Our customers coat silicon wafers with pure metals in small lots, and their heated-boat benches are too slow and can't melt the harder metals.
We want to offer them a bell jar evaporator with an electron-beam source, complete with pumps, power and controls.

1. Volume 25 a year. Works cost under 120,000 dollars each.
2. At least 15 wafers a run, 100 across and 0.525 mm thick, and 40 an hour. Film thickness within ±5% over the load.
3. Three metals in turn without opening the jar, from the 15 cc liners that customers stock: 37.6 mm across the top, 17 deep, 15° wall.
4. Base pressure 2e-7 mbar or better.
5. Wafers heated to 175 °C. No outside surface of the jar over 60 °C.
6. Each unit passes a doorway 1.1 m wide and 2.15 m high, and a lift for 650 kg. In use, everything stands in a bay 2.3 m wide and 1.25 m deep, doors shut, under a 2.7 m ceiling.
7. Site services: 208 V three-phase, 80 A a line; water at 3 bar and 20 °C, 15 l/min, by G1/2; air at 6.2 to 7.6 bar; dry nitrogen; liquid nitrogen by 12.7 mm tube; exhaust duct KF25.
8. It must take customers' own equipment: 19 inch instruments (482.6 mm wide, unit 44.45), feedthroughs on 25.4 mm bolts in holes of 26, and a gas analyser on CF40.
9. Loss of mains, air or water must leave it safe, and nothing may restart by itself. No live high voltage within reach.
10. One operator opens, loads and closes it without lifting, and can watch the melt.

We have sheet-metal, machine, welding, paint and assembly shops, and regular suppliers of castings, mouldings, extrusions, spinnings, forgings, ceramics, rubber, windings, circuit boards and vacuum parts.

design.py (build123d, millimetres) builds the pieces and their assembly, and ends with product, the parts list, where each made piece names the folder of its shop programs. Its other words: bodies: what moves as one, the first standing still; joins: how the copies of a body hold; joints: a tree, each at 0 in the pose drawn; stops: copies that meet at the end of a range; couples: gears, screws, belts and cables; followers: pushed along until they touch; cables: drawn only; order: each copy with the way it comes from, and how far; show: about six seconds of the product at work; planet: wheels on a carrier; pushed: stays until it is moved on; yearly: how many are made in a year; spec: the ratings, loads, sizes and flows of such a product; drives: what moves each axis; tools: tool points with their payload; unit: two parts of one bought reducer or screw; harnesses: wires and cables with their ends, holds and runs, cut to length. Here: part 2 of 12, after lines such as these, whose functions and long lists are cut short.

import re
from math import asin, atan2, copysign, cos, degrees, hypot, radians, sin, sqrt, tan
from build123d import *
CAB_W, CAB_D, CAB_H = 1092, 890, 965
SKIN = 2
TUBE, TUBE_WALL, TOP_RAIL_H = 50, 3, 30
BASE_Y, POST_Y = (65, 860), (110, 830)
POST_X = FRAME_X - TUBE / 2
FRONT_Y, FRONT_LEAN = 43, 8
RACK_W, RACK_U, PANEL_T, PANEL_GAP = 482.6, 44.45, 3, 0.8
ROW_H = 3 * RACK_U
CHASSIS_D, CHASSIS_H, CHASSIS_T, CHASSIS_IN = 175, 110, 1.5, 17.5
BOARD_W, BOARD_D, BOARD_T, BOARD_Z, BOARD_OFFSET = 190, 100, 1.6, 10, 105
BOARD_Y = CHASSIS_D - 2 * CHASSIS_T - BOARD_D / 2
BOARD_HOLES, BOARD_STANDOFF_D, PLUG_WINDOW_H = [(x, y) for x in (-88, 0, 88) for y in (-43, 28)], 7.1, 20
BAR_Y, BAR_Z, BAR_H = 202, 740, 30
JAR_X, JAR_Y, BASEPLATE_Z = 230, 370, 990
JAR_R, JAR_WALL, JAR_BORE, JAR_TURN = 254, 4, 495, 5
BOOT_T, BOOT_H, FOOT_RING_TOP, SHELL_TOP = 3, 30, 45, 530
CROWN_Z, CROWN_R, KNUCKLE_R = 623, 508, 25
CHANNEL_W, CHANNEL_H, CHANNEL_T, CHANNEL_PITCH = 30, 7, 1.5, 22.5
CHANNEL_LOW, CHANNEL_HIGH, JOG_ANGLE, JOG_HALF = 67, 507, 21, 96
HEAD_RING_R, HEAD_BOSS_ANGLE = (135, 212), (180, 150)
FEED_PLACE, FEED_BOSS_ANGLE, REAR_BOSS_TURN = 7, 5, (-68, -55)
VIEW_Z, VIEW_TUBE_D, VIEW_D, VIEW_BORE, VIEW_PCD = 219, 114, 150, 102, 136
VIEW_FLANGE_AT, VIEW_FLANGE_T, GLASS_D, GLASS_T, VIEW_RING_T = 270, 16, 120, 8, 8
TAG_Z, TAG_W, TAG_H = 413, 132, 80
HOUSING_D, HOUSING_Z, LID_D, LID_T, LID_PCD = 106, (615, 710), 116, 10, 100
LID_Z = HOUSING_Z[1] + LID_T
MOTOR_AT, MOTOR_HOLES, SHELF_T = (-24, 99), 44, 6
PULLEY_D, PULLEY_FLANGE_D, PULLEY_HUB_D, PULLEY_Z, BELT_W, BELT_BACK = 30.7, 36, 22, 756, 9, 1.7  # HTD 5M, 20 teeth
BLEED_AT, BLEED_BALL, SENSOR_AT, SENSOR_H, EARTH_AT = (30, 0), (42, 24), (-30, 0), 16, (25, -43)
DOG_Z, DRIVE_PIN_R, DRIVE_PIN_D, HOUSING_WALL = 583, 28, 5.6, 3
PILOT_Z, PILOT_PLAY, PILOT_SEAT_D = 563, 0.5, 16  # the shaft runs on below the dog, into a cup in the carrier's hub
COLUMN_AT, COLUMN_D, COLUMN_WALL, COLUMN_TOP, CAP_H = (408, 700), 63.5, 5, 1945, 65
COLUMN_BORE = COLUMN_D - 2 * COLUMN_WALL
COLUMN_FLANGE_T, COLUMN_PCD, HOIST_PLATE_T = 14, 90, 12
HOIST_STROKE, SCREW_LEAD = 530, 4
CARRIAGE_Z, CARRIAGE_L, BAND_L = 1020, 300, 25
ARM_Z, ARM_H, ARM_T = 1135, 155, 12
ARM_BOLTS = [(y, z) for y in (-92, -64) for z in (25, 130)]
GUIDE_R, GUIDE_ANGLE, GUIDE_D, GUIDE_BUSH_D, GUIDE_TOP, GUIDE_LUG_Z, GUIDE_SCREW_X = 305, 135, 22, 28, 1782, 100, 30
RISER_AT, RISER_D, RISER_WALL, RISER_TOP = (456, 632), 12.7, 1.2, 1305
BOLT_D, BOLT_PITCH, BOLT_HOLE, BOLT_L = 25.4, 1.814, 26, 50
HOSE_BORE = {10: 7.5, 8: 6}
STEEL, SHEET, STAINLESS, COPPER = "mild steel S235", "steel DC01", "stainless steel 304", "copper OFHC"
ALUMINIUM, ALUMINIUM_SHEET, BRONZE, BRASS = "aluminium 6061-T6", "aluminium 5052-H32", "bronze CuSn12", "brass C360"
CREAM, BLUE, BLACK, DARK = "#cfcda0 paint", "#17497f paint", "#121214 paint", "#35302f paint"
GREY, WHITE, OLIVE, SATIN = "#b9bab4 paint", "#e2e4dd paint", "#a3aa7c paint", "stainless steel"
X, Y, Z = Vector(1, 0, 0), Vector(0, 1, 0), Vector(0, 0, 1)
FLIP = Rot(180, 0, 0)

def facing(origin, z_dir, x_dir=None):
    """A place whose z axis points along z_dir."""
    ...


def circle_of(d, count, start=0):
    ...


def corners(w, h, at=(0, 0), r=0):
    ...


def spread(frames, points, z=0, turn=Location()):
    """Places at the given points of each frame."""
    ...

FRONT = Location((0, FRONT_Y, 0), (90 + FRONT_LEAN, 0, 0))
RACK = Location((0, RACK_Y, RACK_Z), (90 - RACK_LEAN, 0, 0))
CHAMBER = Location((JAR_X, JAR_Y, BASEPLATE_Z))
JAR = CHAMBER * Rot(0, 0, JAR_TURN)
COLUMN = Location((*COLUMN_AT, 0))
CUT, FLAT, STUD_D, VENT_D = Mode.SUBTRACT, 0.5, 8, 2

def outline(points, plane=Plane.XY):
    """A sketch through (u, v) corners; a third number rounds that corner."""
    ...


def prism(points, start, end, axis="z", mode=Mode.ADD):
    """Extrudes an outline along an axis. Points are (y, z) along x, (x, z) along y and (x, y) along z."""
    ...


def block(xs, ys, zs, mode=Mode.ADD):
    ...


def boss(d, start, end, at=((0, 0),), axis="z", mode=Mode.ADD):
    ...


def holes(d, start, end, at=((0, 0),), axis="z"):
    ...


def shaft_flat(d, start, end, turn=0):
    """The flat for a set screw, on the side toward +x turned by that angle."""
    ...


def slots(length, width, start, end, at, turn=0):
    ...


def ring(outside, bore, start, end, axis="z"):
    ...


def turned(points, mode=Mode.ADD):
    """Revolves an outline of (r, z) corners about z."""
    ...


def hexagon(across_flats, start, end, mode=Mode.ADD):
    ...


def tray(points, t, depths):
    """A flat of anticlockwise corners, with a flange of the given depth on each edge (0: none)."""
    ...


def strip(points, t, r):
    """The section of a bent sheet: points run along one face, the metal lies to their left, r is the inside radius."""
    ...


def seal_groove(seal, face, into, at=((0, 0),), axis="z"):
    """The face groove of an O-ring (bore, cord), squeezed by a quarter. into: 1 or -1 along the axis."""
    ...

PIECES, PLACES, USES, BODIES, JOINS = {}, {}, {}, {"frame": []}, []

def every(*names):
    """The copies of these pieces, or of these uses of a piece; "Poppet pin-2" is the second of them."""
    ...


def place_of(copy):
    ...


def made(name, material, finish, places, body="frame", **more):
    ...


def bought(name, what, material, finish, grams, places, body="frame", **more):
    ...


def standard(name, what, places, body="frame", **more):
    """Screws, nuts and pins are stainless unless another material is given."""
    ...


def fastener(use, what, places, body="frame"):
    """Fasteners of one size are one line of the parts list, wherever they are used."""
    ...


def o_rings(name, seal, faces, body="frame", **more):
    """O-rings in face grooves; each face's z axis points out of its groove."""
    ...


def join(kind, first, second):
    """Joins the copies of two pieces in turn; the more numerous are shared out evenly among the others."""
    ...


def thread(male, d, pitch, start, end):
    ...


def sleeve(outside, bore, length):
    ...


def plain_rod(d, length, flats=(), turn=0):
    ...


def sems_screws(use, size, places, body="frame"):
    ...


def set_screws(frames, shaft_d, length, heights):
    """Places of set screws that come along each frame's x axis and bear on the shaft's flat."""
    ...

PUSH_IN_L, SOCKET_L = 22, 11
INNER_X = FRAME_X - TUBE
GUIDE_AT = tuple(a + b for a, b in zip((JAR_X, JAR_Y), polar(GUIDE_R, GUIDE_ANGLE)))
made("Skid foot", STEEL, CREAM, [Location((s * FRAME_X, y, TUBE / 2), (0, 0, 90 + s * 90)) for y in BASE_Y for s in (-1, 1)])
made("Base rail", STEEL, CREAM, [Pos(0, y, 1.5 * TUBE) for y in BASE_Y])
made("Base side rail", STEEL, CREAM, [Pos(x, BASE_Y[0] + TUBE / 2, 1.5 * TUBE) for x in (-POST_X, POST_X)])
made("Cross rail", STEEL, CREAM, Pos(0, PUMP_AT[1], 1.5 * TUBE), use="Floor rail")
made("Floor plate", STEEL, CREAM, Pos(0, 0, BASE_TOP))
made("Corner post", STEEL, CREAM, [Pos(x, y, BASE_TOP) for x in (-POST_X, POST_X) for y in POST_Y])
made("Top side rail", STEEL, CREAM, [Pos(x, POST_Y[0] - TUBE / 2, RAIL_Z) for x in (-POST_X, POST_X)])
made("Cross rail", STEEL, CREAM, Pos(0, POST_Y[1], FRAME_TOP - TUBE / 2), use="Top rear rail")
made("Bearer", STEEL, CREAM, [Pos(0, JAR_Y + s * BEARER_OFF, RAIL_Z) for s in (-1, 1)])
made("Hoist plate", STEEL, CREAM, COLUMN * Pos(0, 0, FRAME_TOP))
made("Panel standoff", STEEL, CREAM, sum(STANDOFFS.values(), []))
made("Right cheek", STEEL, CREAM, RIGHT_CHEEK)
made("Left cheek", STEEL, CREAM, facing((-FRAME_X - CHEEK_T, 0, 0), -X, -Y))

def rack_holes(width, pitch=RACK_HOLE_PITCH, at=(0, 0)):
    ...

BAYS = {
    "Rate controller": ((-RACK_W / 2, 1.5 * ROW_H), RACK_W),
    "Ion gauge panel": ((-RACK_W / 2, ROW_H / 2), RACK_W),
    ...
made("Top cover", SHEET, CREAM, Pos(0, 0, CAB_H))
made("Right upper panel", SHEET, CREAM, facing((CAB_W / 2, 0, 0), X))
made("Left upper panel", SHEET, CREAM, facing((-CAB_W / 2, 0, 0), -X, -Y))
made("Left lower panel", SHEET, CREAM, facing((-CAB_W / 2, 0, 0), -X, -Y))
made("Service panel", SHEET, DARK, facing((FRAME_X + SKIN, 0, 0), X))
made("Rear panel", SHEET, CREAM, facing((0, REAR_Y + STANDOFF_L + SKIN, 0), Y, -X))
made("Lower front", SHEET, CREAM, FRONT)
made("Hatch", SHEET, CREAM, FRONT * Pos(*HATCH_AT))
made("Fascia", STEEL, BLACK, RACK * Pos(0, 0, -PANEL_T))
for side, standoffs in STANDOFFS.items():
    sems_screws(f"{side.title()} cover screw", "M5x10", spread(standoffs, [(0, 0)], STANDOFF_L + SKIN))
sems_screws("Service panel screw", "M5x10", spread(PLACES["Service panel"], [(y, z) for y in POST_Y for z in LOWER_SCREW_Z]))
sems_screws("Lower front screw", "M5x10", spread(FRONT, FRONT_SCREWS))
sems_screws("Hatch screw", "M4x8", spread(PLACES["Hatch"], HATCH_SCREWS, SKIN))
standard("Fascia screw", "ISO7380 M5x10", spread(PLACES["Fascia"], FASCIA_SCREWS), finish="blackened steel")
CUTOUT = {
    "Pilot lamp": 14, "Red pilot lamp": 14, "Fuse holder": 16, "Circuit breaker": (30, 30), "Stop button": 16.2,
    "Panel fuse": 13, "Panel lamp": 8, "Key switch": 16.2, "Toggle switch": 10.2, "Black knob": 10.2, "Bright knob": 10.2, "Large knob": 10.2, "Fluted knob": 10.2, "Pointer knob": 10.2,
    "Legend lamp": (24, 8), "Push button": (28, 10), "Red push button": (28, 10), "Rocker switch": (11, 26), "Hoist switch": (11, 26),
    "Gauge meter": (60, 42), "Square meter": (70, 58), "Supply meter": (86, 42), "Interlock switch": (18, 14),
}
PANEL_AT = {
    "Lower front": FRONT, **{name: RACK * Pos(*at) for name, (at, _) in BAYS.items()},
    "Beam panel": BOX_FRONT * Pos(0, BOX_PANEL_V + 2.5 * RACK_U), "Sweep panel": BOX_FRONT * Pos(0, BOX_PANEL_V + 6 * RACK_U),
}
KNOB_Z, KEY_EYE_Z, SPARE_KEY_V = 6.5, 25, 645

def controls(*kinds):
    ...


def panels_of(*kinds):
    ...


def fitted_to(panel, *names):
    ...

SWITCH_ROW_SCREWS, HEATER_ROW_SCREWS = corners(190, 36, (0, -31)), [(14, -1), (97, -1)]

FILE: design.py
def chassis(width, boards):
    """An open tray behind a rack panel; its walls stand toward -z and its back toward -y"""
    half, deep = width / 2 - CHASSIS_IN - 2 * CHASSIS_T, CHASSIS_D - 2 * CHASSIS_T
    with BuildPart() as part:
        tray([(-half, -deep), (half, -deep), (half, 0), (-half, 0)], CHASSIS_T, (CHASSIS_H, CHASSIS_H, 0, CHASSIS_H))
        for u in boards:
            holes(BOARD_STANDOFF_D, -CHASSIS_T, 0, [(u + x, -BOARD_Y - y) for x, y in BOARD_HOLES])
            prism(corners(BOARD_W - 6, PLUG_WINDOW_H, (u, -BOARD_Z - PLUG_WINDOW_H / 2), 3), -CHASSIS_D, -deep, "y", CUT)
    return part.part


def make_wide_chassis():
    return chassis(RACK_W, (-BOARD_OFFSET, BOARD_OFFSET))


def make_half_chassis():
    return chassis(RACK_W / 2, (0,))


def snap_body(kind, deep, panel=PANEL_T):
    """The part of a snap-in control behind its bezel, with two barbs, or one all round if it is round."""
    size = CUTOUT[kind]
    if isinstance(size, tuple):
        prism(corners(size[0] - 0.2, size[1] - 0.2), -deep, 0)
        half = size[0] / 2
        prism([(-half - 0.4, -panel), (half + 0.4, -panel), (half - 0.2, -panel - 4), (0.2 - half, -panel - 4)], -size[1] / 4, size[1] / 4, "y")
    else:
        r = size / 2 - 0.1
        turned([(0, -deep), (r, -deep), (r, -panel - 4), (r + 0.5, -panel), (r, -panel), (r, 0), (0, 0)])


def round_lamp(kind, d, panel):
    with BuildPart() as part:
        turned([(0, 0), (d / 2, 0), (d / 2, 3), (d / 2 - 2, 3), (d / 2 - 2, 9, 3), (0, 9)])
        snap_body(kind, 30, panel)
    return part.part


def make_pilot_lamp():
    return round_lamp("Pilot lamp", 19, SKIN)


def make_red_pilot_lamp():
    return round_lamp("Red pilot lamp", 19, SKIN)


def make_panel_lamp():
    return round_lamp("Panel lamp", 12, PANEL_T)


def fuse_holder(kind, panel):
    with BuildPart() as part:
        turned([(0, 0), (12, 0), (12, 3), (9, 3), (8.5, 13, 1.5), (0, 13)])
        block((-5, 5), (-0.6, 0.6), (11.5, 13), CUT)
        snap_body(kind, 40, panel)
    return part.part


def make_fuse_holder():
    return fuse_holder("Fuse holder", SKIN)


def make_panel_fuse():
    return fuse_holder("Panel fuse", PANEL_T)


def make_circuit_breaker():
    with BuildPart() as part:
        prism(corners(36, 36, r=2), 0, 3)
        for u in (-13, 1):
            prism([(-12, 3), (12, 3), (12, 10), (0, 6), (-12, 5)], u, u + 12, "x")
        snap_body("Circuit breaker", 45, SKIN)
    return part.part


def make_rocker_switch():
    with BuildPart() as part:
        prism(corners(15, 31, r=1), 0, 2)
        prism([(-12, 2), (12, 2), (12, 9), (0, 5), (-12, 4)], -5, 5, "x")
        snap_body("Rocker switch", 28)
    return part.part


def make_legend_lamp():
    with BuildPart() as part:
        prism(corners(31, 11, r=1), 0, 2)
        prism(corners(28, 8, r=1), 2, 5)
        snap_body("Legend lamp", 25)
    return part.part


def make_push_button():
    with BuildPart() as part:
        prism(corners(35, 14, r=1), 0, 3)
        prism(corners(31, 11, r=1), 3, 8)
        snap_body("Push button", 32)
    return part.part


def make_red_push_button():
    return make_push_button()


def make_key_switch():
    with BuildPart() as part:
        turned([(0, -35), (7, -35), (7, -14), (8, -14), (8, 0), (11, 0), (9, 4), (0, 4)])
        prism([(-4, 4), (4, 4), (4, 10), (11, 14, 3), (11, 30, 6), (-11, 30, 6), (-11, 14, 3), (-4, 10)], -1, 1, "x")
        holes(4, -1, 1, [(0, KEY_EYE_Z)], "x")
    return part.part


def make_spare_key():
    with BuildPart() as part:
        prism([(-11, 5, 6), (-11, -14, 4), (-4, -20), (-4, -50), (0, -54), (4, -50), (4, -20), (11, -14, 4), (11, 5, 6)], -1, 1)
        holes(4, -1, 1)
    return part.part


def make_stop_button():
    with BuildPart() as part:
        turned([(0, -35), (7, -35), (7, -14), (8, -14), (8, 0), (10, 0), (10, 4), (7, 4), (7, 8), (11, 8), (11, 15, 4), (0, 15)])
    return part.part


def make_toggle_switch():
    with BuildPart() as part:
        prism(corners(14, 20), -PANEL_T - 20, -PANEL_T)
        boss(10, -PANEL_T, 6)
        with Locations(Location((0, 0, 4), (-8, 0, 0))):
            Cone(1.5, 2.5, 17, align=(Align.CENTER, Align.CENTER, Align.MIN))
    return part.part


def bush_control(d, deep):
    with BuildPart() as part:
        turned([(0, -PANEL_T - deep), (d / 2, -PANEL_T - deep), (d / 2, -PANEL_T), (5, -PANEL_T), (5, 6), (3, 6), (3, KNOB_Z + 10), (0, KNOB_Z + 10)])
    return part.part


def make_potentiometer():
    return bush_control(24, 16)


def make_selector_switch():
    return bush_control(27, 22)


def knob(d, height, flutes, bore=5.97):
    with BuildPart() as part:
        turned([(0, 0), (d / 2, 0), (d / 2, height, 2), (0, height)])
        holes(d / 4, 0, height, circle_of(1.17 * d, flutes))
        holes(bore, 0, 10)
    return part.part


def make_black_knob():
    return knob(20, 14, 10)


def make_bright_knob():
    return knob(20, 14, 10)


def make_pointer_knob():
    with BuildPart() as part:
        turned([(0, 0), (11, 0), (11, 14, 2), (0, 14)])
        prism([(-9, 3), (9, 3), (2, 21, 1), (-2, 21, 1)], 0, 12)
        holes(5.97, 0, 10)
    return part.part


def make_large_knob():
    return knob(28, 16, 10)


def make_fluted_knob():
    return knob(58, 22, 8)


# Meters: front width and height, then the dial's width, height and rise above the middle
METERS = {"Gauge meter": (74, 55, 71, 32, 10), "Square meter": (89, 75, 77, 40, 12), "Supply meter": (100, 56, 82, 40, 3)}
METER_T, DIAL_T = 12, 2


def meter_case(kind):
    w, h, dial_w, dial_h, rise = METERS[kind]
    with BuildPart() as part:
        prism(corners(w, h, r=2), 0, METER_T)
        prism(corners(dial_w, dial_h, (0, rise)), METER_T - DIAL_T - 0.5, METER_T, mode=CUT)
        snap_body(kind, 35)
    return part.part


def meter_dial(kind):
    _, _, w, h, rise = METERS[kind]
    with BuildPart() as part:
        prism(corners(w, h, (0, rise)), 0, DIAL_T)
        with BuildSketch():
            with Locations((0, rise - h)):
                with PolarLocations(1.25 * h, 11, 55, 70, endpoint=True):
                    Rectangle(h / 8, 0.7)
                with PolarLocations(0.88 * h, 1, 122):
                    Rectangle(h / 2, 0.7)
        extrude(amount=DIAL_T, mode=CUT)
    return part.part


def make_gauge_meter():
    return meter_case("Gauge meter")


def make_gauge_meter_dial():
    return meter_dial("Gauge meter")


def make_square_meter():
    return meter_case("Square meter")


def make_square_meter_dial():
    return meter_dial("Square meter")


def make_supply_meter():
    return meter_case("Supply meter")


def make_supply_meter_dial():
    return meter_dial("Supply meter")


BEZEL_W, BEZEL_H, BEZEL_T, SCREEN_AT, KEYPAD_AT, KEYPAD_T = 420, 122, 22, (-122, -2), (76, -4), 24
KEYS = [(-90 + 12.5 * i, -30 + 15 * j) for i in range(4) for j in range(4)] + [(-78, 31), (-64, 31)]
FUNCTION_KEYS = [(49 + 21 * i, v) for i in range(3) for v in (-2, 30)] + [(91, -26)]


def make_rate_controller():
    with BuildPart() as part:
        prism(corners(RACK_W - PANEL_GAP, ROW_H - PANEL_GAP, r=1), -PANEL_T, 0)
        holes(5.5, -PANEL_T, 0, rack_holes(RACK_W))
        prism(corners(430, 120), -PANEL_T - CHASSIS_D, -PANEL_T)
        prism(corners(BEZEL_W + 32, BEZEL_H), 0, 1)
        prism(corners(BEZEL_W, BEZEL_H, r=6), 1, BEZEL_T)
        prism(corners(BEZEL_W - 14, BEZEL_H - 14, r=6), 0, BEZEL_T, mode=CUT)
        for u in (-BEZEL_W / 2 - 16, BEZEL_W / 2 + 8):
            prism(strip([(58, 1), (58, 36), (-58, 36), (-58, 1)], 7, 4), u, u + 8, "x")
    return part.part


def make_controller_screen():
    with BuildPart() as part:
        prism(corners(102, 74, r=14), 0, 12)
        fillet(part.edges().group_by(Axis.Z)[-1], 6)
    return part.part


def make_controller_keypad():
    with BuildPart() as part:
        prism(corners(210, 86, r=5), 0, 2)
        for size, keys in (((10, 9), KEYS), ((16, 15), FUNCTION_KEYS)):
            for at in keys:
                prism(corners(*size, at), 0, 2, mode=CUT)
    return part.part


def make_controller_keys():
    with BuildPart() as part:
        prism(corners(218, 94, r=8), 0, KEYPAD_T)
        for size, keys in (((10, 9), KEYS), ((16, 15), FUNCTION_KEYS)):
            for at in keys:
                prism(corners(*size, at), KEYPAD_T, KEYPAD_T + 5)
    return part.part


for name in ("Ion gauge panel", "Rough gauge panel", "Sequencer panel", "Blank panel", "Heater panel"):
    made(name, ALUMINIUM_SHEET, GREY, PANEL_AT[name])
made("Sweep panel", ALUMINIUM_SHEET, OLIVE, PANEL_AT["Sweep panel"])
made("Beam panel", ALUMINIUM_SHEET, WHITE, PANEL_AT["Beam panel"])
ON_PANEL = {"Wide chassis": ["Ion gauge panel", "Beam panel"], "Half chassis": ["Rough gauge panel", "Sequencer panel", "Heater panel"]}
for name, panels in ON_PANEL.items():
    floors = [5.5 - (2.5 if panel == "Beam panel" else 1.5) * RACK_U for panel in panels]
    made(name, ALUMINIUM_SHEET, GREY, [PANEL_AT[panel] * facing((0, v, -PANEL_T), -Y) for panel, v in zip(panels, floors)])
SNAP_IN = {
    "Pilot lamp": ("snap-in pilot lamp 14 mm, 24 V 0.5 W", "#2a2018 plastic", 10), "Red pilot lamp": ("red snap-in pilot lamp 14 mm, 24 V 0.5 W", "#8c2a1a plastic", 10),
    "Panel lamp": ("snap-in lamp 8 mm, 24 V 0.3 W", "#7a5a1e plastic", 4), "Fuse holder": ("snap-in fuse holder with 6.3 x 32 fuse, 250 V 6.3 A", "black plastic", 18),
    "Panel fuse": ("snap-in fuse holder with 5 x 20 fuse, 250 V 1.6 A", "#6f706c plastic", 12), "Circuit breaker": ("snap-in two-pole rocker circuit breaker 250 V 16 A", "black plastic", 60),
    "Hoist switch": ("snap-in rocker switch, sprung to centre off, 24 V DC 4 A", "black plastic", 10),  # the jar moves only while it is held
    "Rocker switch": ("snap-in rocker switch 24 V DC 4 A", "black plastic", 10), "Legend lamp": ("snap-in legend lamp 24 V 0.5 W", "#dcdcc0 plastic", 6),
    "Push button": ("snap-in lit push button 24 V 2 A", "#a9aeae plastic", 12), "Red push button": ("red snap-in lit push button 24 V 2 A", "#4d1519 plastic", 12),
    "Gauge meter": ("snap-in moving-coil meter 74 x 55, 1 mA", "#6e6e68 plastic", 90), "Square meter": ("snap-in moving-coil meter 89 x 75, 1 mA", "black plastic", 140),
    "Supply meter": ("snap-in moving-coil meter 100 x 56, 1 mA", "black plastic", 120),
}
for name, (what, finish, grams) in SNAP_IN.items():
    bought(name, what, "PA6", finish, grams, controls(name))
    ON_PANEL[name] = panels_of(name)
for name in METERS:
    bought(f"{name} dial", SNAP_IN[name][0], "PC", "white plastic", 8, spread(controls(name), [(0, 0)], METER_T - DIAL_T - 0.5))
BARREL, BUSH = [thread(True, 16, 1, 0, -14)], [thread(True, 10, 0.75, -PANEL_T, 6)]
KNOBS = ("Black knob", "Bright knob", "Large knob", "Fluted knob", "Pointer knob")
bought("Key switch", "three-position key switch 16 mm with key, coded to stay put or spring back, 24 V DC 4 A", "zinc", "chrome", 40, controls("Key switch"), threads=BARREL)  # the main key springs back from START
KEY_EYE = place_of("Key switch-2") * Pos(0, 0, KEY_EYE_Z)
bought("Spare key", "spare key on its chain", "brass C260", "brass", 9, FRONT * Pos(KEY_EYE.position.X, SPARE_KEY_V, 3) * Rot(-FRONT_LEAN, 0, 0))
bought("Stop button", "latching stop button 16 mm, 24 V DC 5 A", "PA6", "#a3281a plastic", 25, controls("Stop button"), threads=BARREL)
bought("Toggle switch", "toggle switch 24 V DC 4 A", "zinc", "chrome", 20, controls("Toggle switch"), threads=BUSH)
for place, panel in zip(controls(*KNOBS), panels_of(*KNOBS)):
    name, what = ("Selector switch", "rotary switch, 7 ways, 24 V 1 A") if panel == "Sequencer panel" else ("Potentiometer", "panel potentiometer 10 k, 1 W")
    bought(name, what, "zinc", "zinc steel", 25, place, use="Knob control", threads=BUSH)
    ON_PANEL.setdefault(name, []).append(panel)
bought("Black knob", "push-on knob 20", "ABS", "black plastic", 5, spread(controls("Black knob"), [(0, 0)], KNOB_Z))
bought("Bright knob", "bright push-on knob 20", "ABS", "chrome", 5, spread(controls("Bright knob"), [(0, 0)], KNOB_Z))
bought("Large knob", "push-on knob 28", "ABS", "black plastic", 9, spread(controls("Large knob"), [(0, 0)], KNOB_Z))
bought("Fluted knob", "push-on fluted knob 58", "ABS", "black plastic", 45, spread(controls("Fluted knob"), [(0, 0)], KNOB_Z))
bought("Pointer knob", "push-on pointer knob 22", "ABS", "black plastic", 7, spread(controls("Pointer knob"), [(0, 0)], KNOB_Z))
ON_PANEL |= {name: panels_of(name) for name in (*KNOBS, "Key switch", "Stop button", "Toggle switch")}
ON_PANEL |= {"Barrel nut": panels_of("Key switch", "Stop button"), "Bush nut": panels_of(*KNOBS, "Toggle switch")}
standard("Barrel nut", "ISO4035 M16x1", [place * Pos(0, 0, -SKIN if panel == "Lower front" else -PANEL_T) * FLIP
                                         for place, panel in zip(controls("Key switch", "Stop button"), ON_PANEL["Barrel nut"])])
standard("Bush nut", "ISO4035 M10x0.75", controls(*KNOBS, "Toggle switch"))
for name in (*SNAP_IN, "Wide chassis", "Half chassis"):
    for copy, panel in zip(every(name), ON_PANEL[name]):
        join("snap" if name in SNAP_IN else "weld", copy, panel)
for pair in zip(every(*KNOBS), every("Knob control")):
    join("press", *pair)

RATE_CONTROLLER, CONTROLLER_AT = "crystal deposition controller with screen and keypad, 208 V 100 W", PANEL_AT["Rate controller"]
bought("Rate controller", RATE_CONTROLLER, SHEET, "#353032 paint", 8500, CONTROLLER_AT)
bought("Controller screen", RATE_CONTROLLER, "glass", "#40361a plastic", 600, CONTROLLER_AT * Pos(*SCREEN_AT))
bought("Controller keys", RATE_CONTROLLER, "ABS", "#e8d2bc plastic", 250, CONTROLLER_AT * Pos(*KEYPAD_AT))
bought("Controller keypad", RATE_CONTROLLER, "ABS", "#cf4a12 plastic", 40, CONTROLLER_AT * Pos(*KEYPAD_AT, KEYPAD_T))
sems_screws("Switch row screw", "M4x8", spread(PANEL_AT["Sequencer panel"], SWITCH_ROW_SCREWS) + spread(PANEL_AT["Heater panel"], HEATER_ROW_SCREWS))
sems_screws("Rack screw", "M5x10", spread(RACK, [p for at, width in BAYS.values() for p in rack_holes(width, at=at)]))

# ---------------------------------------------------------------- circuit boards


def board_blank(name):
    with BuildPart() as part:
        prism(corners(BOARD_W, BOARD_D), 0, BOARD_T)
        holes(4.3, 0, BOARD_T, BOARD_HOLES)
        for kind, x, nets in board_sockets(name).values():
            if kind == "Micro-Fit":  # pegs of the Molex 43045 header
                reach = 1.5 * ((len(nets) - 1) // 2) - 2.14
                holes(3, 0, BOARD_T, [(x + u, BOARD_D / 2 - 4.6) for u in ((-reach, reach) if len(nets) > 6 else (0,))])
    return part.part


def make_sequencer_board():
    return board_blank("Sequencer board")


def make_rough_gauge_board():
    return board_blank("Rough gauge board")


def make_ion_gauge_board():
    return board_blank("Ion gauge board")


def make_heater_board():
    return board_blank("Heater board")


def make_beam_board():
    return board_blank("Beam board")


def make_sweep_board():
    return board_blank("Sweep board")


def make_board_standoff():
    top = BOARD_Z + BOARD_T
    with BuildPart() as part:
        boss(BOARD_STANDOFF_D + 0.04, -CHASSIS_T, 0)
        boss(BOARD_STANDOFF_D - 0.1, 0, BOARD_Z)
        turned([(0, BOARD_Z), (2.05, BOARD_Z), (2.05, top), (2.4, top), (2.4, top + 0.5), (1.6, top + 2.2), (0, top + 2.2)])
        block((-0.5, 0.5), (-3, 3), (BOARD_Z, top + 3), CUT)
    return part.part


def make_lacing_bar():
    half = [(POST_X + 12, POST_Y[0] + TUBE / 2 - BAR_Y), (INNER_X + 3, POST_Y[0] + TUBE / 2 - BAR_Y), (INNER_X + 3, 0)]
    with BuildPart() as part:
        prism(strip([(-x, y) for x, y in half] + half[::-1], SKIN, SKIN), -BAR_H / 2, BAR_H / 2)
        holes(5.5, -BAR_Y, 0, [(-POST_X, 0), (POST_X, 0)], "y")
    return part.part


def deck(panel):
    """The floor of the chassis behind a panel, with y to the rear."""
    return place_of(*fitted_to(panel, "Wide chassis", "Half chassis")) * Pos(0, 0, -CHASSIS_T) * FLIP


# Each board's panel, and its place across the chassis
BOARDS = {"Sequencer board": ("Sequencer panel", 0), "Rough gauge board": ("Rough gauge panel", 0), "Ion gauge board": ("Ion gauge panel", BOARD_OFFSET),
          "Heater board": ("Heater panel", 0), "Beam board": ("Beam panel", -BOARD_OFFSET), "Sweep board": ("Beam panel", BOARD_OFFSET)}
for name, (panel, u) in BOARDS.items():
    made(name, "FR4", "#1d6b3a plastic", deck(panel) * Pos(u, BOARD_Y, BOARD_Z))
for name, (panel, _) in BOARDS.items():
    bought("Board standoff", "clinch standoff with a snap top, 10 high", STEEL, "zinc steel", 3, spread(PLACES[name], BOARD_HOLES, -BOARD_Z), use=f"{name} standoff")
    join("snap", f"{name} standoff", name)
    join("press", f"{name} standoff", *fitted_to(panel, "Wide chassis", "Half chassis"))
made("Lacing bar", "galvanised steel DX51D", "zinc steel", Pos(0, BAR_Y, BAR_Z))
sems_screws("Lacing bar screw", "M5x10", [facing((x, POST_Y[0] + TUBE / 2 + SKIN, BAR_Z), Y) for x in (-POST_X, POST_X)])

# ---------------------------------------------------------------- bell jar

HEAD_CENTRE, KNUCKLE_ANGLE = CROWN_Z - CROWN_R, 90 - degrees(asin((JAR_R - KNUCKLE_R) / (CROWN_R - KNUCKLE_R)))
KNUCKLE_AT = (JAR_R - KNUCKLE_R, HEAD_CENTRE - SHELL_TOP + (CROWN_R - KNUCKLE_R) * sin(radians(KNUCKLE_ANGLE)))
COVER_SEAL, PAD_SEAL, BOLT_SEAL = (107, 3), (82, 3), (28, 2)
GASKET_BEAD = corners(3, 5, (JAR_R, BOOT_H - 8))
WATER_HOLE_D, BOSS_H, ELBOW_MOUTH = 8, 12, (0, 28, 17)
CHANNEL_SINK = JAR_R - sqrt(JAR_R**2 - (CHANNEL_W / 2 - CHANNEL_T) ** 2)


def on_wall(angle, z, turn=0, r=JAR_R):
    """A place on the jar's wall, angle from the viewport: z points outward, y up."""
    return JAR * Rot(0, 0, angle) * facing((0, -r, z), -Y) * Rot(0, 0, turn)


def make_jar_gasket():
    with BuildPart() as part:
        turned([(JAR_BORE / 2, 0), (JAR_R + 4, 0, 2), (JAR_R + 4, BOOT_H, 2), (JAR_R, BOOT_H), (JAR_R, BOOT_T), (JAR_BORE / 2, BOOT_T)])
        turned(GASKET_BEAD)
    return part.part


def make_jar_foot_ring():
    with BuildPart() as part:
        ring(2 * JAR_R, JAR_BORE, BOOT_T, FOOT_RING_TOP)
        turned(GASKET_BEAD, CUT)
    return part.part


def make_jar_shell():
    with BuildPart() as part:
        ring(2 * JAR_R, 2 * (JAR_R - JAR_WALL), 0, SHELL_TOP - FOOT_RING_TOP)
        holes(VIEW_TUBE_D, -JAR_R, 0, [(0, VIEW_Z - FOOT_RING_TOP)], "y")
    return part.part


def make_jar_head():
    centre, (knuckle_x, knuckle_z), blend = HEAD_CENTRE - SHELL_TOP, KNUCKLE_AT, KNUCKLE_ANGLE
    with BuildPart() as part:
        with BuildSketch(Plane.XZ):
            with BuildLine():
                for inset in (0, JAR_WALL):
                    Line((JAR_R - inset, 0), (JAR_R - inset, knuckle_z))
                    CenterArc((knuckle_x, knuckle_z), KNUCKLE_R - inset, 0, blend)
                    CenterArc((0, centre), CROWN_R - inset, blend, 90 - blend)
                Line((JAR_R - JAR_WALL, 0), (JAR_R, 0))
                Line((0, centre + CROWN_R - JAR_WALL), (0, centre + CROWN_R))
            make_face()
        revolve(axis=Axis.Z)
        holes(HOUSING_D, 0, CROWN_Z)
    return part.part


def channel_section(base, top):
    half, inner = CHANNEL_W / 2, CHANNEL_W / 2 - CHANNEL_T
    return [(-half, base), (-inner, base), (-inner, top - CHANNEL_T), (inner, top - CHANNEL_T), (inner, base), (half, base), (half, top), (-half, top)]


def upright_channel(length, lower, upper):
    """A straight water channel, mitred toward the side (1 right, -1 left) on which the next one leaves."""
    w = CHANNEL_W
    with BuildPart() as part:
        prism(channel_section(-CHANNEL_SINK, CHANNEL_H - CHANNEL_SINK), -length / 2 - w, length / 2 + w, "y")
        prism([(-w, -length / 2 - lower * w), (w, -length / 2 + lower * w), (w, length / 2 - upper * w), (-w, length / 2 + upper * w)], -w, w, mode=Mode.INTERSECT)
    return part.part


def curved_channel(span, left, right):
    """A water channel round the wall, mitred toward the way (1 up, -1 down) in which the next one leaves."""
    w, axis = CHANNEL_W, Axis((0, 0, -JAR_R), Y)
    with BuildPart() as part:
        revolve(outline(channel_section(0, CHANNEL_H), Plane.YZ).rotate(axis, -span / 2 - 4), axis, span + 8)
        for end, way in ((-1, left), (1, right)):
            mitre = outline([(end * way * w, -w), (2 * end * w, -w), (2 * end * w, w), (-end * way * w, w)])
            extrude(mitre.rotate(axis, end * span / 2), w, both=True, mode=CUT)
    return part.part


JOG_SPAN, STUB_L = JOG_ANGLE - CHANNEL_PITCH / 2, VIEW_Z - JOG_HALF - CHANNEL_LOW


def make_falling_channel():
    return upright_channel(CHANNEL_HIGH - CHANNEL_LOW, 1, -1)


def make_rising_channel():
    return upright_channel(CHANNEL_HIGH - CHANNEL_LOW, -1, 1)


def make_window_channel():
    return upright_channel(2 * JOG_HALF, 1, 1)


def make_left_stub_channel():
    return upright_channel(STUB_L, 1, -1)


def make_right_stub_channel():
    return upright_channel(STUB_L, -1, 1)


def make_return_channel():
    return curved_channel(CHANNEL_PITCH, -1, -1)


def make_feed_channel():  # water enters and leaves the wall here, either side of the dam
    with BuildPart() as part:
        add(make_return_channel())
        with Locations(*[on_wall(0, 0).inverse() * on_wall(s * FEED_BOSS_ANGLE, 0, r=JAR_R + CHANNEL_H) for s in (-1, 1)]):
            Cylinder(WATER_HOLE_D / 2, 4 * CHANNEL_T, mode=CUT)
    return part.part


def make_channel_dam():
    with BuildPart() as part:
        prism(corners(CHANNEL_W - 2 * CHANNEL_T, CHANNEL_H - CHANNEL_T, (0, (CHANNEL_H - CHANNEL_T) / 2)), -CHANNEL_T / 2, CHANNEL_T / 2, "x")
    return part.part


def make_falling_step_channel():
    return curved_channel(JOG_SPAN, 1, -1)


def make_rising_step_channel():
    return curved_channel(JOG_SPAN, -1, 1)


def on_head(r, lift=0):
    """A place on the head's crown, seen from its centre of curvature: z points outward."""
    return Rot(0, degrees(asin(r / CROWN_R)), 0) * Pos(0, 0, sqrt(CROWN_R**2 - (CHANNEL_W / 2 - CHANNEL_T) ** 2) + lift)


def head_channel(r, turn):
    seat = Pos(0, 0, -CROWN_R) * on_head(r)
    with BuildPart() as part:
        turned([((seat * Pos(u, 0, v)).position.X, (seat * Pos(u, 0, v)).position.Z) for u, v in channel_section(0, CHANNEL_H)])
        with Locations(*[Rot(0, 0, angle) * seat * Pos(0, 0, CHANNEL_H) for angle in (0, turn)]):
            Cylinder(WATER_HOLE_D / 2, 4 * CHANNEL_T, mode=CUT)
    return part.part


def make_inner_head_channel():
    return head_channel(HEAD_RING_R[0], REAR_BOSS_TURN[0])


def make_outer_head_channel():
    return head_channel(HEAD_RING_R[1], REAR_BOSS_TURN[1])


def make_water_boss():
    return sleeve(16, 10, BOSS_H)


def make_water_elbow():
    _, reach, height = ELBOW_MOUTH
    with BuildPart() as part:
        boss(10, -8, 0)
        hexagon(13, 0, 24)
        boss(12, 0, reach, [(0, height)], "y")
        holes(7, -8, 21)
        holes(HOSE_BORE[8], 0, reach, [(0, height)], "y")
    return part.part


def make_viewport_tube():
    inner_wall = sqrt((JAR_R - JAR_WALL) ** 2 - (VIEW_TUBE_D / 2) ** 2)
    with BuildPart() as part:
        ring(VIEW_TUBE_D, VIEW_TUBE_D - 8, inner_wall - VIEW_FLANGE_AT - 1, 0)
        holes(2 * (JAR_R - JAR_WALL), -VIEW_D, VIEW_D, [(0, -VIEW_FLANGE_AT)], "y")
    return part.part


def make_viewport_flange():
    with BuildPart() as part:
        ring(VIEW_D, VIEW_BORE, 0, VIEW_FLANGE_T)
        holes(GLASS_D + 1, VIEW_FLANGE_T - GLASS_T - 0.3, VIEW_FLANGE_T)  # the glass lies on its O-ring, clear of the metal
        seal_groove(COVER_SEAL, VIEW_FLANGE_T - GLASS_T, -1)
        holes(5, 0, VIEW_FLANGE_T, circle_of(VIEW_PCD, 6))
    return part.part


def make_viewport_glass():
    return plain_rod(GLASS_D, GLASS_T)


def make_viewport_ring():
    with BuildPart() as part:
        ring(VIEW_D, VIEW_BORE + 2, 0, VIEW_RING_T)
        chamfer(part.edges().group_by(Axis.Z)[-1], 1.5)
        holes(5.5, 0, VIEW_RING_T, circle_of(VIEW_PCD, 6))
    return part.part


def make_number_plate():
    half_angle = radians(CHANNEL_PITCH / 2)
    top = JAR_R + CHANNEL_H - CHANNEL_SINK
    knee = 32
    points = [(x, (top - abs(x) * sin(half_angle)) / cos(half_angle) - JAR_R) for x in (-TAG_W / 2, -knee, knee, TAG_W / 2)]
    with BuildPart() as part:
        prism(strip(points, 1, 1), -TAG_H / 2, TAG_H / 2, "y")
    return part.part


def make_hoist_lug():
    centre = (JAR_X - COLUMN_AT[0], JAR_Y - COLUMN_AT[1])
    with BuildPart() as part:
        block((-1.5 * ARM_T, -ARM_T / 2), (-160, -48), (0, ARM_H))
        holes(2 * JAR_R, 0, ARM_H, [centre])
        holes(10, -1.5 * ARM_T, 0, ARM_BOLTS, "x")
    return part.part


def make_guide_lug():
    with BuildPart() as part:
        prism([(-60, -10), (-28, -10, 4), (-20, -22, 4), (22, -22, 12), (22, 22, 12), (-20, 22, 4), (-28, 10, 4), (-60, 10)], 0, 12)
        holes(2 * JAR_R, 0, 12, [(-GUIDE_R, 0)])
        holes(GUIDE_BUSH_D, 0, 12)
    return part.part


def make_guide_bush():
    bore, seat = GUIDE_D / 2 + 0.25, GUIDE_BUSH_D / 2 + 0.02
    with BuildPart() as part:
        turned([(bore, -8), (seat - 0.5, -8), (seat, -6), (seat, 12), (18, 12), (18, 16), (bore, 16)])
    return part.part


UPRIGHT_Z, JOG_MID = (CHANNEL_LOW + CHANNEL_HIGH) / 2, (JOG_ANGLE + CHANNEL_PITCH / 2) / 2

VIEWPORT = on_wall(0, VIEW_Z, r=VIEW_FLANGE_AT)
GUIDE_LUG = Location((*GUIDE_AT, BASEPLATE_Z + GUIDE_LUG_Z), (0, 0, GUIDE_ANGLE))
# In the water's order: wall in and out, outer head ring in and out, inner head ring in and out
WATER_BOSSES = [on_wall(FEED_PLACE * CHANNEL_PITCH + s * FEED_BOSS_ANGLE, CHANNEL_HIGH, 90 + s * 90, JAR_R + CHANNEL_H) for s in (1, -1)]
WATER_BOSSES += [CHAMBER * Location((0, 0, HEAD_CENTRE), (0, 0, HEAD_BOSS_ANGLE[k] + rear * REAR_BOSS_TURN[k])) * on_head(HEAD_RING_R[k], CHANNEL_H) * Rot(0, 0, turn)
                 for k, rear, turn in ((1, 1, 180), (1, 0, 180), (0, 0, 180), (0, 1, -90))]
bought("Jar gasket", "L-shaped bell jar gasket 20 inch with retaining bead", "rubber FKM", "black rubber", 470, JAR, "jar")
made("Jar foot ring", STAINLESS, SATIN, JAR, "jar")
made("Jar shell", STAINLESS, SATIN, JAR * Pos(0, 0, FOOT_RING_TOP), "jar")
made("Jar head", STAINLESS, SATIN, JAR * Pos(0, 0, SHELL_TOP), "jar")
made("Falling channel", STAINLESS, SATIN, [on_wall((1.5 + 2 * k) * CHANNEL_PITCH, UPRIGHT_Z) for k in range(7)], "jar")
made("Rising channel", STAINLESS, SATIN, [on_wall((2.5 + 2 * k) * CHANNEL_PITCH, UPRIGHT_Z) for k in range(7)], "jar")
made("Window channel", STAINLESS, SATIN, [on_wall(s * CHANNEL_PITCH / 2, CHANNEL_HIGH - JOG_HALF, 90 - s * 90) for s in (-1, 1)]
     + [on_wall(s * JOG_ANGLE, VIEW_Z, 90 + s * 90) for s in (-1, 1)], "jar")
made("Left stub channel", STAINLESS, SATIN, on_wall(-CHANNEL_PITCH / 2, CHANNEL_LOW + STUB_L / 2), "jar")
made("Right stub channel", STAINLESS, SATIN, on_wall(CHANNEL_PITCH / 2, CHANNEL_LOW + STUB_L / 2), "jar")
made("Return channel", STAINLESS, SATIN, [on_wall(k * CHANNEL_PITCH, *((CHANNEL_HIGH, 0) if k % 2 else (CHANNEL_LOW, 180))) for k in range(16) if k != FEED_PLACE], "jar")
made("Feed channel", STAINLESS, SATIN, on_wall(FEED_PLACE * CHANNEL_PITCH, CHANNEL_HIGH), "jar")
made("Channel dam", STAINLESS, SATIN, PLACES["Feed channel"], "jar")
made("Falling step channel", STAINLESS, SATIN, [on_wall(s * JOG_MID, VIEW_Z + s * JOG_HALF) for s in (-1, 1)], "jar")
made("Rising step channel", STAINLESS, SATIN, [on_wall(s * JOG_MID, VIEW_Z - s * JOG_HALF) for s in (-1, 1)], "jar")
made("Inner head channel", STAINLESS, SATIN, CHAMBER * Location((0, 0, CROWN_Z), (0, 0, HEAD_BOSS_ANGLE[0])), "jar")
made("Outer head channel", STAINLESS, SATIN, CHAMBER * Location((0, 0, CROWN_Z), (0, 0, HEAD_BOSS_ANGLE[1])), "jar")
made("Water boss", STAINLESS, SATIN, WATER_BOSSES, "jar")
bought("Water elbow", "brass push-in elbow M10x1 for hose 8", "brass CW617N", "brass", 30, spread(WATER_BOSSES, [(0, 0)], BOSS_H), "jar", threads=[thread(True, 10, 1, 0, -8)])
made("Viewport tube", STAINLESS, SATIN, VIEWPORT, "jar")
made("Viewport flange", STAINLESS, SATIN, VIEWPORT, "jar")
o_rings("Cover seal", COVER_SEAL, VIEWPORT * Pos(0, 0, VIEW_FLANGE_T - GLASS_T), "jar", use="Viewport seal")
bought("Viewport glass", "borosilicate sight glass 120 x 8", "glass", "clear", 200, VIEWPORT * Pos(0, 0, VIEW_FLANGE_T - GLASS_T), "jar")
made("Viewport ring", STAINLESS, SATIN, VIEWPORT * Pos(0, 0, VIEW_FLANGE_T), "jar")
fastener("Viewport screw", "ISO4762 M5x16", spread(PLACES["Viewport ring"], circle_of(VIEW_PCD, 6), VIEW_RING_T), "jar")
made("Number plate", ALUMINIUM_SHEET, "#f7e07a paint", on_wall(0, TAG_Z), "jar")
made("Hoist lug", STAINLESS, SATIN, COLUMN * Pos(0, 0, ARM_Z), "jar")
made("Guide lug", STAINLESS, SATIN, GUIDE_LUG, "jar")
made("Guide bush", BRONZE, "bronze", GUIDE_LUG, "jar")
WALL_CHANNELS = ("Channel dam", "Feed channel", "Return channel", "Falling channel", "Rising channel", "Window channel", "Left stub channel", "Right stub channel",
                 "Falling step channel", "Rising step channel")
for name in (*WALL_CHANNELS, "Jar foot ring", "Jar head", "Viewport tube", "Hoist lug", "Guide lug"):
    join("weld", name, "Jar shell")
for pair in (("Inner head channel", "Jar head"), ("Outer head channel", "Jar head"), ("Viewport flange", "Viewport tube")):
    join("weld", *pair)
for k, copy in enumerate(every("Water boss")):
    join("weld", copy, ("Feed channel", "Outer head channel", "Inner head channel")[k // 2])
join("glue", "Number plate", "Window channel-1")
join("glue", "Number plate", "Window channel-2")
join("press", "Guide bush", "Guide lug")
join("snap", "Jar gasket", "Jar foot ring")

# ---------------------------------------------------------------- crown drive

SHAFT_D, CROWN_BOLT_L, PULLEY_L, PULLEY_TURN, BLEED_BORE = 8, 35, 20, 200, 6
MOTOR_TAP_L, BELT_TAKE_UP, BLEED_STUB_D, BLEED_STUB_H = 16, 5, 8, 14


def make_crown_housing():
    return sleeve(HOUSING_D, HOUSING_D - 2 * HOUSING_WALL, HOUSING_Z[1] - HOUSING_Z[0])


def make_crown_flange():
    with BuildPart() as part:
        boss(LID_D, -LID_T, 0)
        ring(HOUSING_D - 2 * HOUSING_WALL - 0.6, 72, -LID_T - 3, 0)  # spigot
        seal_groove(PAD_SEAL, 0, -1)
        holes(5, -7, 0, circle_of(LID_PCD, 6, 30))
    return part.part


def make_crown_lid():
    with BuildPart() as part:
        ring(LID_D, BOLT_HOLE, 0, LID_T)
        holes(5.5, 0, LID_T, circle_of(LID_PCD, 6, 30))
        holes(BLEED_STUB_D, 0, LID_T, [BLEED_AT])
        holes(4, LID_T - 6, LID_T, [SENSOR_AT])
    return part.part


def make_lifting_lug():
    with BuildPart() as part:
        prism([(0, 0), (48, 0, 8), (48, 34, 12), (0, 34)], -4, 4)
        holes(18, -4, 4, [(30, 17)])
    return part.part


def make_motor_shelf():
    with BuildPart() as part:
        prism(corners(70, 120, (0, -25), 5), -SHELF_T, 0)
        holes(LID_D, -SHELF_T, 0, [(-MOTOR_AT[0], -MOTOR_AT[1])])
        block((-40, 40), (-90, -70), (-SHELF_T, 0), CUT)
        slots(52, 12, -SHELF_T, 0, [(0, 20)], 90)
        slots(4.5 + BELT_TAKE_UP, 4.5, -SHELF_T, 0, corners(MOTOR_HOLES, MOTOR_HOLES), 90)  # the motor slides to tension the belt
    return part.part


def make_planetary_motor():
    with BuildPart() as part:
        prism(corners(60, 60, r=6), -56, 0)
        boss(50, 30, 98, [(0, -28)], "x")
        boss(40, -70, -30, [(0, -30)], "x")
        holes(SHAFT_D + 0.1, -30, 0)
        holes(4, -MOTOR_TAP_L, 0, corners(MOTOR_HOLES, MOTOR_HOLES))
    return part.part


def make_planetary_motor_shaft():
    length = PULLEY_Z + PULLEY_L - (LID_Z - SHELF_T - 30)
    return plain_rod(SHAFT_D, length, [(length - 10, length)], PULLEY_TURN)


def make_drive_pulley():
    r, flange, hub = PULLEY_D / 2, PULLEY_FLANGE_D / 2, PULLEY_HUB_D / 2
    with BuildPart() as part:
        turned([(SHAFT_D / 2, 0), (flange, 0), (flange, 1), (r, 1), (r, BELT_W + 2), (flange, BELT_W + 2), (flange, BELT_W + 3), (hub, BELT_W + 3), (hub, PULLEY_L), (SHAFT_D / 2, PULLEY_L)])
        holes(4, 0, r, [(0, PULLEY_L - 4.5)], "x")
    return part.part


def make_drive_belt():
    span = hypot(*MOTOR_AT)
    with BuildPart() as part:
        with BuildSketch():
            with Locations((span / 2, 0)):
                SlotCenterToCenter(span, PULLEY_D + 2 * BELT_BACK)
                SlotCenterToCenter(span, PULLEY_D, mode=CUT)
        extrude(amount=BELT_W)
    return part.part


def baseplate_bolt(length=BOLT_L):
    """The body of a feedthrough: its head lies on the vacuum side, above z = 0, over an O-ring."""
    boss(38, 0, 10)
    seal_groove(BOLT_SEAL, 0, 1)
    boss(BOLT_D, -length, 0)


def make_crown_feedthrough():
    with BuildPart() as part:
        baseplate_bolt(CROWN_BOLT_L)
        holes(SHAFT_D + 0.1, -CROWN_BOLT_L, 10)
        holes(12.2, -20.05, 0.05)
    return part.part


def make_crown_shaft():
    length, dog = PULLEY_Z + PULLEY_L - PILOT_Z, DOG_Z - PILOT_Z
    with BuildPart() as part:
        add(plain_rod(SHAFT_D, length, [(length - 10, length)], PULLEY_TURN))
        boss(12, LID_Z - PILOT_Z, LID_Z - PILOT_Z + 20)
        shaft_flat(SHAFT_D, dog + 3, dog + 9, 180)
    return part.part


def make_feedthrough_nut():
    with BuildPart() as part:
        hexagon(32, 0, 10)
        holes(BOLT_D, 0, 10)
    return part.part


def feedthrough_nuts(use, places, body="frame"):
    bought("Feedthrough nut", "feedthrough nut 1-14", STAINLESS, SATIN, 30, places, body, use=use, threads=[thread(False, BOLT_D, BOLT_PITCH, 0, 10)])


def make_drive_dog():  # its flank pushes the carrier's pin
    flank = -DRIVE_PIN_D / 2
    with BuildPart() as part:
        prism([(-11, -11, 4), (DRIVE_PIN_R + 10, -11, 2), (DRIVE_PIN_R + 10, flank, 2), (11, flank, 3), (11, 11, 4), (-11, 11, 4)], 0, 12)
        prism([(-11, 0), (flank, 0), (flank, 5.5), (-6.9, 0.1), (-7.1, 0.1), (-11, 5.5)], DRIVE_PIN_R - 6, DRIVE_PIN_R + 10, "x", CUT)  # the ridge turns the pin aside as the jar comes down
        holes(SHAFT_D, 0, 12)
        holes(4, -11, 0, [(0, 6)], "x")
    return part.part


def make_bleed_stub():  # welded through the lid; only the valve's nut turns on it
    return sleeve(BLEED_STUB_D, BLEED_BORE, LID_T + BLEED_STUB_H)


def make_bleed_valve():
    x, z = BLEED_BALL
    with BuildPart() as part:
        hexagon(14, BLEED_STUB_H - SOCKET_L, BLEED_STUB_H)
        hexagon(13, BLEED_STUB_H, z + 8)
        boss(14, 0, x + 38, [(0, z)], "x")
        boss(26, x - 26, x + 26, [(0, z)], "x")
        boss(42, -16, 16, [BLEED_BALL], "y")
        holes(10.1, -16, 0, [BLEED_BALL], "y")
        holes(18.1, -8.05, 8.05, [BLEED_BALL], "y")
        holes(BLEED_BORE + 0.5, 0, z + 4)
        holes(BLEED_STUB_D, 0, BLEED_STUB_H)
        holes(BLEED_BORE, 0, x + 38, [(0, z)], "x")
    return part.part


def make_bleed_lever():
    with BuildPart() as part:
        boss(10, -17, 0)
        boss(18, -25, -9)
        holes(BLEED_BORE, -9, 9, [(0, -17)], "y")
        prism([(-9, -9, 6), (9, -9, 6), (9, 14), (4, 24), (4, 95), (-4, 95), (-4, 24), (-9, 14)], 0, 3)
    return part.part


def make_bleed_grip():
    with BuildPart() as part:
        turned([(0, 0), (7.5, 0, 3), (7.5, 55, 6), (0, 55)])
        block((-3.98, 3.98), (-1.48, 1.48), (0, 46), CUT)
    return part.part


def make_jar_thermostat():  # the lamps' second cut-out; its stud doesn't pierce the lid
    with BuildPart() as part:
        boss(4, -5, 0)
        hexagon(13, 0, 10)
        boss(8, 10, SENSOR_H)
    return part.part


LID = CHAMBER * Pos(0, 0, LID_Z)
PLANETARY_MOTOR = LID * Pos(*MOTOR_AT, -SHELF_T)
BLEED_LEVER = LID * facing((BLEED_AT[0] + BLEED_BALL[0], -17, LID_T + BLEED_BALL[1]), -Y)
WORM_MOTOR, CROWN_SEAL_UNIT, BALL_VALVE = "DC worm gear motor 24 V 15 W, 20 rpm, 3 N m", "rotary vacuum feedthrough on ball bearings, 25.4 bolt, shaft 8", "angle ball valve with lever, compression inlet 8"
made("Crown housing", STAINLESS, SATIN, CHAMBER * Pos(0, 0, HOUSING_Z[0]), "jar")
made("Crown flange", STAINLESS, SATIN, LID, "jar")
made("Lifting lug", STAINLESS, SATIN, CHAMBER * facing((-HOUSING_D / 2, 0, CROWN_Z), Y, -X), "jar")
made("Motor shelf", STAINLESS, SATIN, LID * Pos(*MOTOR_AT), "jar")
o_rings("Pad seal", PAD_SEAL, LID, "jar", use="Lid seal")
made("Crown lid", STAINLESS, SATIN, LID, "jar")
fastener("Lid screw", "ISO4762 M5x16", spread(LID, circle_of(LID_PCD, 6, 30), LID_T), "jar")
bought("Planetary motor", WORM_MOTOR, ALUMINIUM, BLACK, 1300, PLANETARY_MOTOR, "jar", threads=[thread(False, 4, 0.7, (x, y, 0), (x, y, -MOTOR_TAP_L)) for x, y in corners(MOTOR_HOLES, MOTOR_HOLES)])
bought("Planetary motor shaft", WORM_MOTOR, "steel C45", "steel", 40, PLANETARY_MOTOR * Pos(0, 0, -30), "planetary motor")
fastener("Planetary motor screw", "ISO4762 M4x20", spread(PLANETARY_MOTOR, corners(MOTOR_HOLES, MOTOR_HOLES), SHELF_T), "jar")
bought("Crown feedthrough", CROWN_SEAL_UNIT, STAINLESS, SATIN, 200, LID * FLIP, "jar", threads=[thread(True, BOLT_D, BOLT_PITCH, -LID_T, -CROWN_BOLT_L)])
bought("Crown shaft", CROWN_SEAL_UNIT, STAINLESS, SATIN, 83, CHAMBER * Pos(0, 0, PILOT_Z), "drive shaft")
o_rings("Feedthrough seal", BOLT_SEAL, LID, "jar", use="Crown feedthrough seal")
feedthrough_nuts("Crown nut", LID * Location((0, 0, LID_T), (0, 0, 30)), "jar")
bought("Drive pulley", "timing pulley HTD 5M, 20 teeth, bore 8", ALUMINIUM, "aluminium", 28, spread(CHAMBER, [MOTOR_AT, (0, 0)], PULLEY_Z, Rot(0, 0, PULLEY_TURN)), ["planetary motor", "drive shaft"],
       threads=[thread(False, 4, 0.7, (PULLEY_HUB_D / 2, 0, PULLEY_L - 4.5), (SHAFT_D / 2, 0, PULLEY_L - 4.5))])
fastener("Pulley set screw", "ISO4026 M4x5", set_screws(PLACES["Drive pulley"], SHAFT_D, 5, [PULLEY_L - 4.5]), ["planetary motor", "drive shaft"])
bought("Drive belt", "timing belt HTD 5M x 305 x 9", "rubber CR", "black rubber", 11, CHAMBER * Location((0, 0, PULLEY_Z + 1.5), (0, 0, degrees(atan2(MOTOR_AT[1], MOTOR_AT[0])))), "jar")
made("Drive dog", STAINLESS, SATIN, CHAMBER * Pos(0, 0, DOG_Z), "drive shaft")
fastener("Dog set screw", "ISO4026 M4x5", set_screws(CHAMBER * Location((0, 0, DOG_Z), (0, 0, 180)), SHAFT_D, 5, [6]), "drive shaft")
made("Bleed stub", STAINLESS, SATIN, LID * Pos(*BLEED_AT), "jar")
bought("Bleed valve", BALL_VALVE, STAINLESS, SATIN, 350, LID * Pos(*BLEED_AT, LID_T), "jar")
bought("Bleed lever", BALL_VALVE, STAINLESS, SATIN, 60, BLEED_LEVER, "bleed lever")
bought("Bleed grip", BALL_VALVE, "PVC", "#6e1418 plastic", 10, BLEED_LEVER * facing((0, 49, 1.5), Y), "bleed lever")
bought("Jar thermostat", "bimetal thermostat on an M4 stud, 24 V, opens at 70 C", STAINLESS, SATIN, 15, LID * Pos(*SENSOR_AT, LID_T), "jar", threads=[thread(True, 4, 0.7, 0, -5)])
for pair in (("Crown housing", "Jar head"), ("Crown flange", "Crown housing"), ("Lifting lug", "Crown housing"), ("Motor shelf", "Crown flange"), ("Bleed stub", "Crown lid")):
    join("weld", *pair)
join("press", "Bleed grip", "Bleed lever")
join("crimp", "Bleed valve", "Bleed stub")

# ---------------------------------------------------------------- hoist

COLUMN_Z, CAP_Z = CAB_H + COLUMN_FLANGE_T, COLUMN_TOP - CAP_H
SPIGOT_L, CAP_SCREW_DROP = CAP_Z - (CARRIAGE_Z + CARRIAGE_L + HOIST_STROKE), 12
THRUST_Z, COUPLING_Z, NUT_FLANGE_T, NUT_KEY_R, BAND_PLAY = 964, 914, 12, 23, 0.5
JOURNAL_D, BEARING_D, BEARING_W = 15, 35, 11  # 6202, at both ends of the lead screw
BEARING_SEAT = BEARING_D / 2 - 0.01
COLUMN_SLOT_W, COLUMN_SLOT_Z, CARRIAGE_R, CARRIAGE_FLAT, NIPPLE_Z = ARM_T + 1, 18, COLUMN_BORE / 2 - 0.75, -22, ARM_Z - CARRIAGE_Z - 10
KEEPER_SCREWS, KEEPER_D, KEEPER_L, KEEPER_THREAD_L, KEEPER_HEAD = [(-19, 0), (19, 0)], 6, 20, 9.5, (10, 4.5)  # the nut can sink 8 from the carriage
SLACK_SWITCH_Y, SLACK_SWITCH_BODY, SLACK_PLUNGER_L, SLACK_SCREWS, SLACK_PLATE_T = -47, (22, 50, 16), 8, [(0, 20), (0, 42)], 4
SLACK_SWITCH_Z = CARRIAGE_Z - NUT_FLANGE_T / 2 + KEEPER_HEAD[0] / 2
RISER_SEAT, RISER_TAIL, METER_OUTLET, STAY_Z, STAY_REACH = 10, 30, (0, 15, 108), 1280, 83.5
RISER_FITTINGS, RISER_SOCKET = {"Flow switch": (1030, 52), "Riser tee": (1127, 32), "Riser union": (1176, 28)}, 10  # height of its foot, length
RISER_ENDS = [CAB_H + RISER_SEAT, *[z for foot, length in RISER_FITTINGS.values() for z in (foot + RISER_SOCKET, foot + length - RISER_SOCKET)], RISER_TOP]
TUBE_NIPPLE_L, TUBE_NIPPLE_WALL = RISER_ENDS[1] - RISER_ENDS[0], 0.9
